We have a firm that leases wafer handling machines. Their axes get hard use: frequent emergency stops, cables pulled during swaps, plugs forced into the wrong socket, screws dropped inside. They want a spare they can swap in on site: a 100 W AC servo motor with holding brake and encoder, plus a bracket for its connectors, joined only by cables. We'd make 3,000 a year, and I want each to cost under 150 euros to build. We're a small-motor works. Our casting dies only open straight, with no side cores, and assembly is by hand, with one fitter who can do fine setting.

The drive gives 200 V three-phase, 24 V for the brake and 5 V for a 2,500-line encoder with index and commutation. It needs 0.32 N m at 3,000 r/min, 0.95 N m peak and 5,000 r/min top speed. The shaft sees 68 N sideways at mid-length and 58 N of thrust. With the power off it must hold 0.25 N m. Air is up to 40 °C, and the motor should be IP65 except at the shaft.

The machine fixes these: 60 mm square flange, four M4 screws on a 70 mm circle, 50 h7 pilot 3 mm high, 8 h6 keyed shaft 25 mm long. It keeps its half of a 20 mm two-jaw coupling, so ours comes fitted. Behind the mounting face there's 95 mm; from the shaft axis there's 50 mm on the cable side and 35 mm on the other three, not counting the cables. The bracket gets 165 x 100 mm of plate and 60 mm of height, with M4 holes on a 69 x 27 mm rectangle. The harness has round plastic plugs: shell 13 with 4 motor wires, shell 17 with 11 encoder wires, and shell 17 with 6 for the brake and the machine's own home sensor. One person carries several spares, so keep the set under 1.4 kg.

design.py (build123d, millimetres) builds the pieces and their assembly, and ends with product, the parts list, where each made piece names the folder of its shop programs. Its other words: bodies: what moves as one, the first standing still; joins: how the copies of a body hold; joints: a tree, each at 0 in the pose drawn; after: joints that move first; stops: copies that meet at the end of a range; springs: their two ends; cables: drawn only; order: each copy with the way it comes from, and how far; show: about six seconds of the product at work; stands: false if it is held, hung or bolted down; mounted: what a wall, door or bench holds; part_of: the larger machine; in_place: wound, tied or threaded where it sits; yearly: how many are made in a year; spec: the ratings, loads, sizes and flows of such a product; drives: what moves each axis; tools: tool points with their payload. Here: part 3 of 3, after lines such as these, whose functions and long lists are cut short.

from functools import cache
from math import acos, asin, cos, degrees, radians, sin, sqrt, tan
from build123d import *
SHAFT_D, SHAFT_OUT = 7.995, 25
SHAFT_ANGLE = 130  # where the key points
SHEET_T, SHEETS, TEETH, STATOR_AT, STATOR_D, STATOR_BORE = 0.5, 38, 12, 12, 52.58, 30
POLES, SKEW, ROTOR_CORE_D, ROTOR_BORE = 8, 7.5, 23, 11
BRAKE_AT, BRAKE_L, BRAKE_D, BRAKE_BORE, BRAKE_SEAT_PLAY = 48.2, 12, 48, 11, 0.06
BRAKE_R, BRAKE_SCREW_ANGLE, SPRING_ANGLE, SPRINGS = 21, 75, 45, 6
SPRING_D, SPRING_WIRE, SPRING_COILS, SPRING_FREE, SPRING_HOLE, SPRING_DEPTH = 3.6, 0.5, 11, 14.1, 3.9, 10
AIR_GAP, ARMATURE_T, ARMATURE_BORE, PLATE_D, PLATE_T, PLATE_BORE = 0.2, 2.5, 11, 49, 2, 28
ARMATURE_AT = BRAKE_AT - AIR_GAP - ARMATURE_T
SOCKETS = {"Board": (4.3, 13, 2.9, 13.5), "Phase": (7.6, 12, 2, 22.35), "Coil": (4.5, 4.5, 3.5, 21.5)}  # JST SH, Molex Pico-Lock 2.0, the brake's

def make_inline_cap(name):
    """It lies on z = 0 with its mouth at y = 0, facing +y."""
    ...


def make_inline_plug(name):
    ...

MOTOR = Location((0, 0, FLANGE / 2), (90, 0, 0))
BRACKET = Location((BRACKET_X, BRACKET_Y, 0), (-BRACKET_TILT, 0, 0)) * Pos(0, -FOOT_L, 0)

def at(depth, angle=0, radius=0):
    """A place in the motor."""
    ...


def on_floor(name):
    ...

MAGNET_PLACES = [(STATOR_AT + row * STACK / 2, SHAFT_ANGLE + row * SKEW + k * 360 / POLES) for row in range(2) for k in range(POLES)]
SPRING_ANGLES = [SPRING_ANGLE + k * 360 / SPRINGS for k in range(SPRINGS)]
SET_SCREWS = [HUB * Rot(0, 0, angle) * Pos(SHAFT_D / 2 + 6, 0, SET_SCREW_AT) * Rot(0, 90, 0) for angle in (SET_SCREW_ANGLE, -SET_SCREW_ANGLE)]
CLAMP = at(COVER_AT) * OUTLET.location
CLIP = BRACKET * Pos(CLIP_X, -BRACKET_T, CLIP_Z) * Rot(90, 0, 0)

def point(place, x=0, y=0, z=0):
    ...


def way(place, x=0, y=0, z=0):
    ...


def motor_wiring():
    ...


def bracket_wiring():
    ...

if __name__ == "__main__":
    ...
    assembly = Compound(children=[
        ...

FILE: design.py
        on_floor("Brake") * make_inline_cap("Brake"),  # Brake cap-1
        on_floor("Brake") * make_inline_plug("Brake"),  # Brake plug-1
        on_floor("Encoder") * make_inline_cap("Encoder"),  # Encoder cap-1
        on_floor("Encoder") * make_inline_plug("Encoder"),  # Encoder plug-1
        on_floor("Home") * make_inline_cap("Home"),  # Home cap-1
    ])


# ---------------------------------------------------------------- product


def copies(name, last, first=1):
    return [f"{name}-{k}" for k in range(first, last + 1)]


def made(name, material, finish):
    return {name: {"folder": name.lower().replace(" ", "_"), "material": material, "finish": finish}}


def bought(name, what, finish, material=None, grams=None, **more):
    return {name: {"bought": what, "finish": finish, **({"material": material, "grams": grams} if material else {}), **more}}


def put(names, direction, travel=40):
    return {"put": [names] if isinstance(names, str) else names, "from": direction, "travel": travel}


def stacked(names, direction, travel=40):
    return [put(name, direction, travel) for name in names]


def bonded(names):
    return [[a, b, "glue"] for a, b in zip(names, names[1:])]


CREAM, LAMINATION, PBT, STEEL = "#ebe8d2 paint", "electrical steel M400-50A", "PBT-GF30 V0", "mild steel S235"
FRONT, REAR, CABLE_SIDE = way(MOTOR, z=-1), way(MOTOR, z=1), way(MOTOR, x=1)
OVER, UNDER, ALONG_CABLE = way(BRACKET, z=1), way(BRACKET, z=-1), way(CLAMP, z=1)
STATOR_STACK, ROTOR_STACK, MAGNETS = copies("Stator lamination", SHEETS), copies("Rotor lamination", SHEETS), copies("Magnet", 2 * POLES)
BRAKE_PINS, MOTOR_PINS, SIGNAL_PINS = copies("Power pin", 6), copies("Power pin", 10, 7), copies("Signal pin", 11)
LINERS, COILS, TERMINAL_PINS = copies("Slot liner", TEETH), copies("Stator coil", TEETH), copies("Terminal pin", 2 * TEETH)
MIDDLE = SHEETS // 2
LOCKED = {
    "Shaft-1": ["Disc screw-1"], "Coupling hub-1": copies("Set screw", 2), "Front shield-1": copies("Small screw", 3), "Encoder base-1": copies("Small screw", 6, 4),
    "Brake body-1": copies("Plate screw", 3) + copies("Brake screw", 3), "Frame-1": copies("Tie screw", 4) + copies("Base screw", 3) + copies("Pad screw", 2)}

product = {
    "name": "AC servo motor, 100 W, with brake and connector bracket",
    "yearly": 3000,
    "part_of": "axis of a wafer handling machine",
    "stands": False,
    "mounted": ["Front shield-1", "Bracket-1"],
    "pieces": {
        **made("Front shield", "aluminium A380", CREAM),
        **made("Stator ring", "aluminium A380", CREAM),
        **made("Frame", "aluminium A380", CREAM),
        **made("Encoder cover", "aluminium A380", CREAM),
        **made("Cover gasket", "rubber NBR", "#bdb27c rubber"),
        **made("Cable clamp", PBT, "#ebe8d2 plastic"),
        **made("Encoder grommet", "rubber NBR", "black rubber"),
        **made("Lead cover", PBT, "#ebe8d2 plastic"),
        **made("Lead gasket", "foam", "#bdb9a0 rubber"),  # closed-cell EPDM sponge
        **made("Power grommet", "rubber NBR", "black rubber"),
        **made("Cable saddle", PBT, "white plastic"),
        **made("Stator lamination", LAMINATION, "grey steel"),
        **made("Rotor lamination", LAMINATION, "grey steel"),
        **made("Bobbin", PBT, "white plastic"),
        **made("Connection board", "FR4", "green plastic"),
        **made("Shaft", "steel C45", "steel"),
        **made("Bearing keeper", "galvanised steel DX51D", "zinc steel"),
        **made("Brake body", "free-cutting steel 11SMnPb30", "zinc steel"),
        **made("Brake spool", PBT, "white plastic"),
        **made("Brake spring", "spring steel", "steel"),
        **made("Brake spacer", "free-cutting steel 11SMnPb30", "steel"),
        **made("Armature", STEEL, "steel"),
        **made("Brake plate", STEEL, "steel"),
        **made("Brake disc", "bakelite", "#5a4030 plastic"),  # a phenolic friction compound, 0.35 on steel
        **made("Brake hub", "steel C45", "steel"),
        **made("Encoder base", "aluminium A380", "aluminium"),
        **made("Dust ring", PBT, "black plastic"),
        **made("Disc hub", "aluminium 6061-T6", "aluminium"),
        **made("Encoder board", "FR4", "green plastic"),
        **made("Coupling hub", "aluminium 6061-T6", "aluminium"),
        **made("Bracket", STEEL, "#4a74b4 paint"),
        **made("Tab bush", "free-cutting steel 11SMnPb30", "zinc steel"),
        **bought("Stator coil", "enamelled copper wire 0.355, class F, 96 turns, 1.05 ohm", "copper", "copper", 5.4),
        **bought("Slot liner", "slot liner of aramid paper 0.2, class H, cut and creased", "#e6dcb4 plastic", "aramid paper", 0.1),
        **bought("Terminal pin", "tinned terminal pin 0.6 x 4.5", "tin", "brass", 0.01),
        **bought("Brake coil", "enamelled copper wire 0.18, grade 1, 1240 turns in layers, 24 V 7.5 W", "copper", "copper", 27),
        **bought("Magnet", "neodymium arc magnet N38SH, nickel plated", "nickel", "sintered NdFeB", 1.7),
        **bought("Bearing inner ring", "BEARING 608", "steel"),
        **bought("Bearing outer ring", "BEARING 608", "steel"),
        **bought("Snap ring", "retaining ring DIN 471 8 x 0.8", "blackened steel", "spring steel", 0.2, flexible=True),
        **bought("Wave washer", "wave spring washer for a 22 mm bearing, 1.6 free, 30 N", "blackened steel", "spring steel", 0.3, flexible=True),
        **bought("Key", "round-ended parallel key 3 x 3 x 12.5", "steel", "steel", 0.8),
        **bought("Code disc", "glass code disc 30 x 8, 2500 lines with index and commutation tracks", "clear", "glass", 1.3),
        **bought("Shim", "shim washer 2.7 x 5, from a set of 0.1 to 0.5 in steps of 0.02", "stainless steel", "stainless steel 304", 0.03),
        **bought("Emitter", "infrared LED 850 nm with collimating lens, 20 mA", "steel", "steel", 0.3),
        **bought("Detector", "encoder photo IC with index grating for 2500 lines, six differential channels with amplifiers and comparators, LED control, 5 V", "black plastic", "plastic", 0.1),
        **bought("Board socket", "wire-to-board socket JST SM11B-SRSS-TB", "white plastic", "PA6", 0.2),
        **bought("Board plug", "crimp plug JST SHR-11V-S", "white plastic", "PA6", 0.2),
        **bought("Phase socket", "wire-to-board socket Molex Pico-Lock 205338-0004, 250 V 6.5 A", "black plastic", "PA6", 0.3),
        **bought("Phase plug", "latching crimp plug Molex Pico-Lock 2.0, 4 poles, 250 V 6.5 A", "white plastic", "PA6", 0.3),
        **bought("Coil socket", "keyed socket, 2 poles, 50 V 2 A, 105 C", "white plastic", "PA6", 0.1),
        **bought("Coil plug", "keyed crimp plug, 2 poles, 50 V 2 A, 105 C", "white plastic", "PA6", 0.1),
        **bought("Earth lug", "crimp ring terminal M3", "tin", "copper", 0.3),
        **bought("Label", "self-adhesive silver film label 31 x 13", "#c9cad0 plastic", "PET", 0.1),
        **bought("Tie screw", "ISO4762 M3x30", "blackened steel"),
        **bought("Brake screw", "ISO4762 M3x12", "blackened steel"),
        **bought("Disc screw", "ISO4762 M2.5x8", "steel"),
        **bought("Plate screw", "ISO7380 M3x12", "blackened steel"),
        **bought("Cover screw", "ISO7380 M2.5x25", "blackened steel"),
        **bought("Outlet screw", "ISO7045 M2.5x8", "blackened steel"),
        **bought("Pad screw", "ISO7045 M2.5x6", "blackened steel"),
        **bought("Base screw", "ISO7045 M2.5x6", "zinc steel"),
        **bought("Small screw", "ISO7045 M2x5", "stainless steel"),
        **bought("Earth screw", "ISO7045 M3x6", "zinc steel"),
        **bought("Spring washer", "DIN137 M3", "zinc steel"),
        **bought("Toothed washer", "toothed lock washer DIN 6797 A 3.2", "zinc steel", "spring steel", 0.05),
        **bought("Earth stud", "STUD M3x10", "zinc steel"),
        **bought("Earth nut", "ISO4032 M3", "zinc steel"),
        **bought("Dowel", "ISO2338 2x20", "steel"),
        **bought("Set screw", "ISO4026 M4x6", "blackened steel"),
        **bought("Stud", "STUD M3x10", "#4a74b4 paint"),
        **bought("Nut", "ISO10511 M3", "zinc steel"),
        **bought("Cable clip", "nylon P-clip for two 6.2 mm cables, M3", "black plastic", "PA6", 0.5),
        **bought("Captive screw", "self-clinching captive panel screw M4, spring-loaded", "stainless steel", "stainless steel 303", 6.3),
        **bought("Mounting screw", "captive cap screw M4, 12 long, waisted to 3 behind 4.7 of thread", "zinc steel", "steel", 1.9),
        **bought("Brake receptacle", "circular plastic receptacle 17-16, square flange", "black plastic", "PA6", 11),
        **bought("Encoder receptacle", "circular plastic receptacle 17-28, square flange", "black plastic", "PA6", 12),
        **bought("Motor receptacle", "circular plastic receptacle 13-7, square flange, 600 V", "black plastic", "PA6", 8),
        **bought("Power pin", "crimp pin contact size 16, 13 A", "gold", "brass", 0.35),
        **bought("Signal pin", "crimp pin contact size 20, 5 A", "gold", "brass", 0.15),
        **bought("Motor cap", "nylon inline connector pair, 4 poles, 600 V 9 A", "white plastic", "PA6", 2.5),
        **bought("Motor plug", "nylon inline connector pair, 4 poles, 600 V 9 A", "white plastic", "PA6", 2.5),
        **bought("Brake cap", "nylon inline connector pair, 2 poles, 600 V 9 A", "white plastic", "PA6", 1.5),
        **bought("Brake plug", "nylon inline connector pair, 2 poles, 600 V 9 A", "white plastic", "PA6", 1.5),
        **bought("Encoder cap", "nylon inline connector pair, 15 poles", "white plastic", "PA6", 7),
        **bought("Encoder plug", "nylon inline connector pair, 15 poles", "white plastic", "PA6", 7),
        **bought("Home cap", "nylon inline socket, 4 poles in one row, pitch 2.5, for the machine's home sensor", "black plastic", "PA6", 1.5),
    },
    "bodies": {
        "frame": ["Front shield-1"],
        # the friction disc also floats along the hub's square, within the air gap
        "rotor": ["Shaft-1", *ROTOR_STACK, *MAGNETS, *copies("Bearing inner ring", 2), "Snap ring-1", "Brake hub-1", "Brake disc-1",
                  "Shim-1", "Disc hub-1", "Code disc-1", "Disc screw-1", "Key-1", "Coupling hub-1", *copies("Set screw", 2)],
        "armature": ["Armature-1"],
    },

    "joins": [
        # the sheets are bonded by their varnish
        *bonded(STATOR_STACK), *bonded(ROTOR_STACK),
        *[[name, STATOR_STACK[MIDDLE], "glue"] for name in LINERS], ["Bobbin-1", STATOR_STACK[0], "glue"], ["Bobbin-2", STATOR_STACK[-1], "glue"],
        *[[name, "Stator ring-1", "press"] for name in STATOR_STACK + ["Dowel-1"]],
        *[[name, "Bobbin-2", "tie"] for name in COILS],
        *[[name, host, how] for k, name in enumerate(TERMINAL_PINS) for host, how in (("Bobbin-2", "glue"), (COILS[k // 2], "solder"), ("Connection board-1", "solder"))],
        ["Phase socket-1", "Connection board-1", "solder"], ["Coil socket-1", "Brake body-1", "glue"], ["Cable saddle-1", "Frame-1", "glue"],
        # the plugs latch in their sockets
        *[[f"{name} plug-1", f"{name} socket-1", "press"] for name in SOCKETS],
        # the rotor's sheets and the brake hub sit on knurls
        *[[name, "Shaft-1", "press"] for name in ROTOR_STACK + ["Brake hub-1", "Key-1"] + copies("Bearing inner ring", 2)],
        *[[name, ROTOR_STACK[MIDDLE // 2 + MIDDLE * (k // POLES)], "glue"] for k, name in enumerate(MAGNETS)],
        ["Snap ring-1", "Shaft-1", "snap"],
        ["Brake coil-1", "Brake spool-1", "tie"], ["Brake spool-1", "Brake body-1", "glue"],
        ["Code disc-1", "Disc hub-1", "glue"], ["Emitter-1", "Dust ring-1", "glue"], ["Dust ring-1", "Frame-1", "glue"],
        ["Detector-1", "Encoder board-1", "solder"], ["Board socket-1", "Encoder board-1", "solder"],
        *[[name, "Frame-1", "glue"] for name in copies("Label", 2)],
        # thread lock, which also seals the holes of the pad screws
        *[[name, host, "glue"] for host, names in LOCKED.items() for name in names],
        # self-clinching: the sheet flows into a groove under each head
        *[[name, "Bracket-1", "press"] for name in copies("Stud", 13) + ["Earth stud-1"] + copies("Captive screw", 2)],
        # the tab bushes are knurled, and the mounting screws are held by their short threads
        *[[name, "Bracket-1", "press"] for name in copies("Tab bush", 2)],
        *[[name, host, "press"] for name, host in zip(copies("Mounting screw", 6), 4 * ["Front shield-1"] + copies("Tab bush", 2))],
        # the contacts latch in their cavities by spring lances
        *[[name, f"{shell} receptacle-1", "press"] for shell, names in (("Brake", BRAKE_PINS), ("Motor", MOTOR_PINS), ("Encoder", SIGNAL_PINS)) for name in names],
    ],
    "joints": [
        {"name": "shaft", "type": "hinge", "on": "frame", "moves": "rotor", "at": MOTOR.position, "axis": FRONT, "after": {"brake": AIR_GAP}},
        # the springs apply the brake at 0, and its coil draws the armature off
        {"name": "brake", "type": "slide", "on": "frame", "moves": "armature", "at": point(MOTOR, z=ARMATURE_AT), "axis": REAR, "range": [0, AIR_GAP]},
    ],
    "stops": [{"joint": "brake", "at": 0, "between": ["Armature-1", "Brake disc-1"]}, {"joint": "brake", "at": AIR_GAP, "between": ["Armature-1", "Brake body-1"]}],
    "springs": [{"copy": f"Brake spring-{k + 1}", "from": ["frame", at(BRAKE_AT + SPRING_DEPTH, angle, BRAKE_R).position], "to": ["armature", at(BRAKE_AT - AIR_GAP, angle, BRAKE_R).position]}
                for k, angle in enumerate(SPRING_ANGLES)],
    "drives": [{"joint": "shaft", "by": [STATOR_STACK[MIDDLE], "Magnet-1"], "rated": 0.32, "peak": 0.95, "speed": 30000, "brake": True}],
    "tools": [{"on": "Coupling hub-1", "at": point(MOTOR, z=-SHAFT_OUT), "payload_kg": 6.9}],
    # Rails, all from the drive in the machine's cabinet, which has their fuses, the overload trip and the brake's surge suppressor:
    #   200 V three-phase, 1.0 A rated, 4.3 A peak, and earth: motor receptacle, motor connector, power cable, phase plug, connection board, coils; earth to the lugs on frame and bracket
    #   24 V, 0.3 A, from the drive's brake output, which the stop circuit opens: brake receptacle pins 1 and 2, brake connector, power cable, coil plug, brake coil
    #   5 V, 0.15 A, with the pairs A, B, Z and RX and the shield: encoder receptacle, encoder connector, encoder cable, board socket; the board feeds the emitter
    #   24 V, 0.03 A, and two signals for the machine's home sensor: brake receptacle pins 3 to 6, home cap
    "cables": motor_wiring() + bracket_wiring(),
    "order": [
        {"group": "connection board", "steps": [{"put": ["Connection board-1"]}, put("Phase socket-1", REAR, 5)]},
        {"group": "stator", "steps": [
            {"put": STATOR_STACK[:1]}, *stacked(STATOR_STACK[1:], REAR, 5), put(LINERS, REAR, 25), put("Bobbin-1", FRONT, 5), put("Bobbin-2", REAR, 5),
            put(TERMINAL_PINS, REAR, 5), {"put": COILS, "in_place": "wound"},
            put("Stator ring-1", FRONT, 35), put("Dowel-1", REAR, 20), put("@connection board", REAR, 10)]},
        {"group": "rotor stack", "steps": [{"put": ROTOR_STACK[:1]}, *stacked(ROTOR_STACK[1:], REAR, 5)]},
        {"group": "rotor", "steps": [
            {"put": ["Shaft-1"]}, put("@rotor stack", REAR, 65),
            *[put(name, way(at(*place), x=1), 10) for name, place in zip(MAGNETS, MAGNET_PLACES)], put("Brake hub-1", REAR)]},
        {"group": "brake coil", "steps": [{"put": ["Brake spool-1"]}, {"put": ["Brake coil-1"], "in_place": "wound"}]},
        # the spacers' circle centres the friction disc within the lead-in of the hub
        {"group": "brake", "steps": [
            {"put": ["Brake body-1"]}, put("@brake coil", FRONT, 15), put("Coil socket-1", FRONT, 10), put(copies("Brake spring", SPRINGS), FRONT, 15), put("Armature-1", FRONT, 10),
            put(copies("Brake spacer", 3), FRONT, 10), put("Brake disc-1", FRONT, 10), put("Brake plate-1", FRONT, 10), put(copies("Plate screw", 3), FRONT, 15)]},
        # grease holds the wave washer in its seat
        {"group": "frame", "steps": [{"put": ["Frame-1"]}, put("Wave washer-1", FRONT, 45), put("Cable saddle-1", CABLE_SIDE, 10)]},
        {"group": "dust ring", "steps": [{"put": ["Dust ring-1"]}, put("Emitter-1", FRONT, 10)]},
        {"group": "code disc", "steps": [{"put": ["Disc hub-1"]}, put("Code disc-1", REAR, 5)]},
        {"group": "board", "steps": [{"put": ["Encoder board-1"]}, put("Detector-1", FRONT, 5), put("Board socket-1", REAR, 5)]},
        {"group": "brake receptacle", "steps": [{"put": ["Brake receptacle-1"]}, put(BRAKE_PINS, UNDER, 25)]},
        {"group": "motor receptacle", "steps": [{"put": ["Motor receptacle-1"]}, put(MOTOR_PINS, UNDER, 25)]},
        {"group": "encoder receptacle", "steps": [{"put": ["Encoder receptacle-1"]}, put(SIGNAL_PINS, UNDER, 25)]},
        # the studs are pressed in before the bracket is coated, and their threads are masked
        {"group": "bracket", "steps": [
            {"put": ["Bracket-1"]}, put(copies("Stud", 12), OVER, 10), put("Stud-13", way(BRACKET, y=1), 10), put("Earth stud-1", way(BRACKET, x=1), 10),
            put(copies("Captive screw", 2), OVER, 10), put(copies("Tab bush", 2), OVER, 10), put(copies("Mounting screw", 6, 5), OVER, 10),
            *[put(f"@{name} receptacle", UNDER, 15) for name in ("brake", "motor", "encoder")], put(copies("Nut", 12), UNDER, 10),
            *stacked(["Toothed washer-2", "Earth lug-2", "Spring washer-2", "Earth nut-1"], way(BRACKET, x=-1), 10), *stacked(["Cable clip-1", "Nut-13"], way(CLIP, z=1), 10)]},
        {"group": "front shield", "steps": [
            {"put": ["Front shield-1"]}, put(["Bearing inner ring-1", "Bearing outer ring-1"], REAR, 20), put("Bearing keeper-1", REAR, 15), put(copies("Small screw", 3), REAR, 15)]},
        # the nest holds the shaft, not the shield, so that no press force passes through a bearing's balls
        {"put": ["@rotor"]},
        # the shoulder of the rear journal stands on a bush; a sleeve reaches through the shield's lip and presses the front inner ring home
        put("@front shield", FRONT, 45), put("Snap ring-1", FRONT, 30),
        # the work is turned over, and the shaft's bare output end stands on the anvil
        # a fixture guides the stator over the magnets; both faces of the ring take a liquid gasket
        put("@stator", REAR, 70),
        # the brake goes onto its hub in full view; the rear bearing is pressed home by its inner ring, against the anvil, and the frame slides over it
        put("@brake", REAR), put(["Bearing inner ring-2", "Bearing outer ring-2"], REAR, 15),
        put("@frame", REAR, 50), put(copies("Tie screw", 4), FRONT), put(copies("Brake screw", 3), REAR, 20),
        # the power cable comes with its plugs and its lug, and is laid over the saddle once they are fitted
        *stacked(["Lead gasket-1", "Phase plug-1", "Coil plug-1", "Toothed washer-1", "Earth lug-1", "Spring washer-1", "Earth screw-1", "Power grommet-1"], CABLE_SIDE, 15),
        put("Lead cover-1", CABLE_SIDE, 20), put(copies("Pad screw", 2), CABLE_SIDE, 20),
        put("Encoder base-1", REAR, 10), put(copies("Base screw", 3), REAR, 15), put("@dust ring", REAR, 15), put("Shim-1", REAR, 10),
        put("@code disc", REAR, 15), put("@board", REAR, 10), put(copies("Small screw", 6, 4), REAR, 10),
        # the encoder cable is threaded through clamp, grommet and cover before it gets its plug
        put("Board plug-1", CABLE_SIDE, 15),
        # with the brake released, direct current holds the rotor on a pole; the hub is turned by its flats until the commutation signal changes, and is then clamped
        put("Disc screw-1", REAR, 15),
        put("Cover gasket-1", REAR, 20), put("Encoder cover-1", REAR, 20), put(copies("Cover screw", 4), REAR, 30),
        put("Encoder grommet-1", ALONG_CABLE, 10), put("Cable clamp-1", ALONG_CABLE, 10), put(copies("Outlet screw", 2), ALONG_CABLE, 12),
        put("Label-1", way(MOTOR, y=1), 10), put("Label-2", way(MOTOR, y=-1), 10),
        put(copies("Mounting screw", 4), REAR, 10),
        put("Key-1", way(at(0, SHAFT_ANGLE), x=1), 10), put("Coupling hub-1", FRONT, 15),
        *[put(f"Set screw-{k + 1}", way(place, z=1), 10) for k, place in enumerate(SET_SCREWS)],
        *[put([f"{name} cap-1", f"{name} plug-1"], OVER, 20) for name in ("Motor", "Brake", "Encoder")], put("Home cap-1", OVER, 20),
        put("@bracket", OVER, 30),
    ],
    "show": [
        {"move": {"brake": AIR_GAP}, "seconds": 0.4},
        {"move": {"shaft": 720}, "seconds": 2.2},
        {"move": {"shaft": 630}, "seconds": 0.8},
        {"move": {"shaft": 0}, "seconds": 2.2},
        {"move": {"brake": 0}, "seconds": 0.4},
    ],
    "spec": {
        "grams": 1226,  # 908 for the motor with its brake; 228 for the bracket and 90 for hub and connectors are an estimate
        "volts": 200, "watts": 100,
        "mates": [["Front shield-1", "PCD 70"]],
        "loads": [{"on": "Shaft-1", "newtons": 68, "way": [0, 0, -1], "at": point(MOTOR, z=-SHAFT_OUT / 2)}, {"on": "Shaft-1", "newtons": 58, "way": REAR}, {"joint": "shaft", "newton_metres": 0.95}],
    },
}
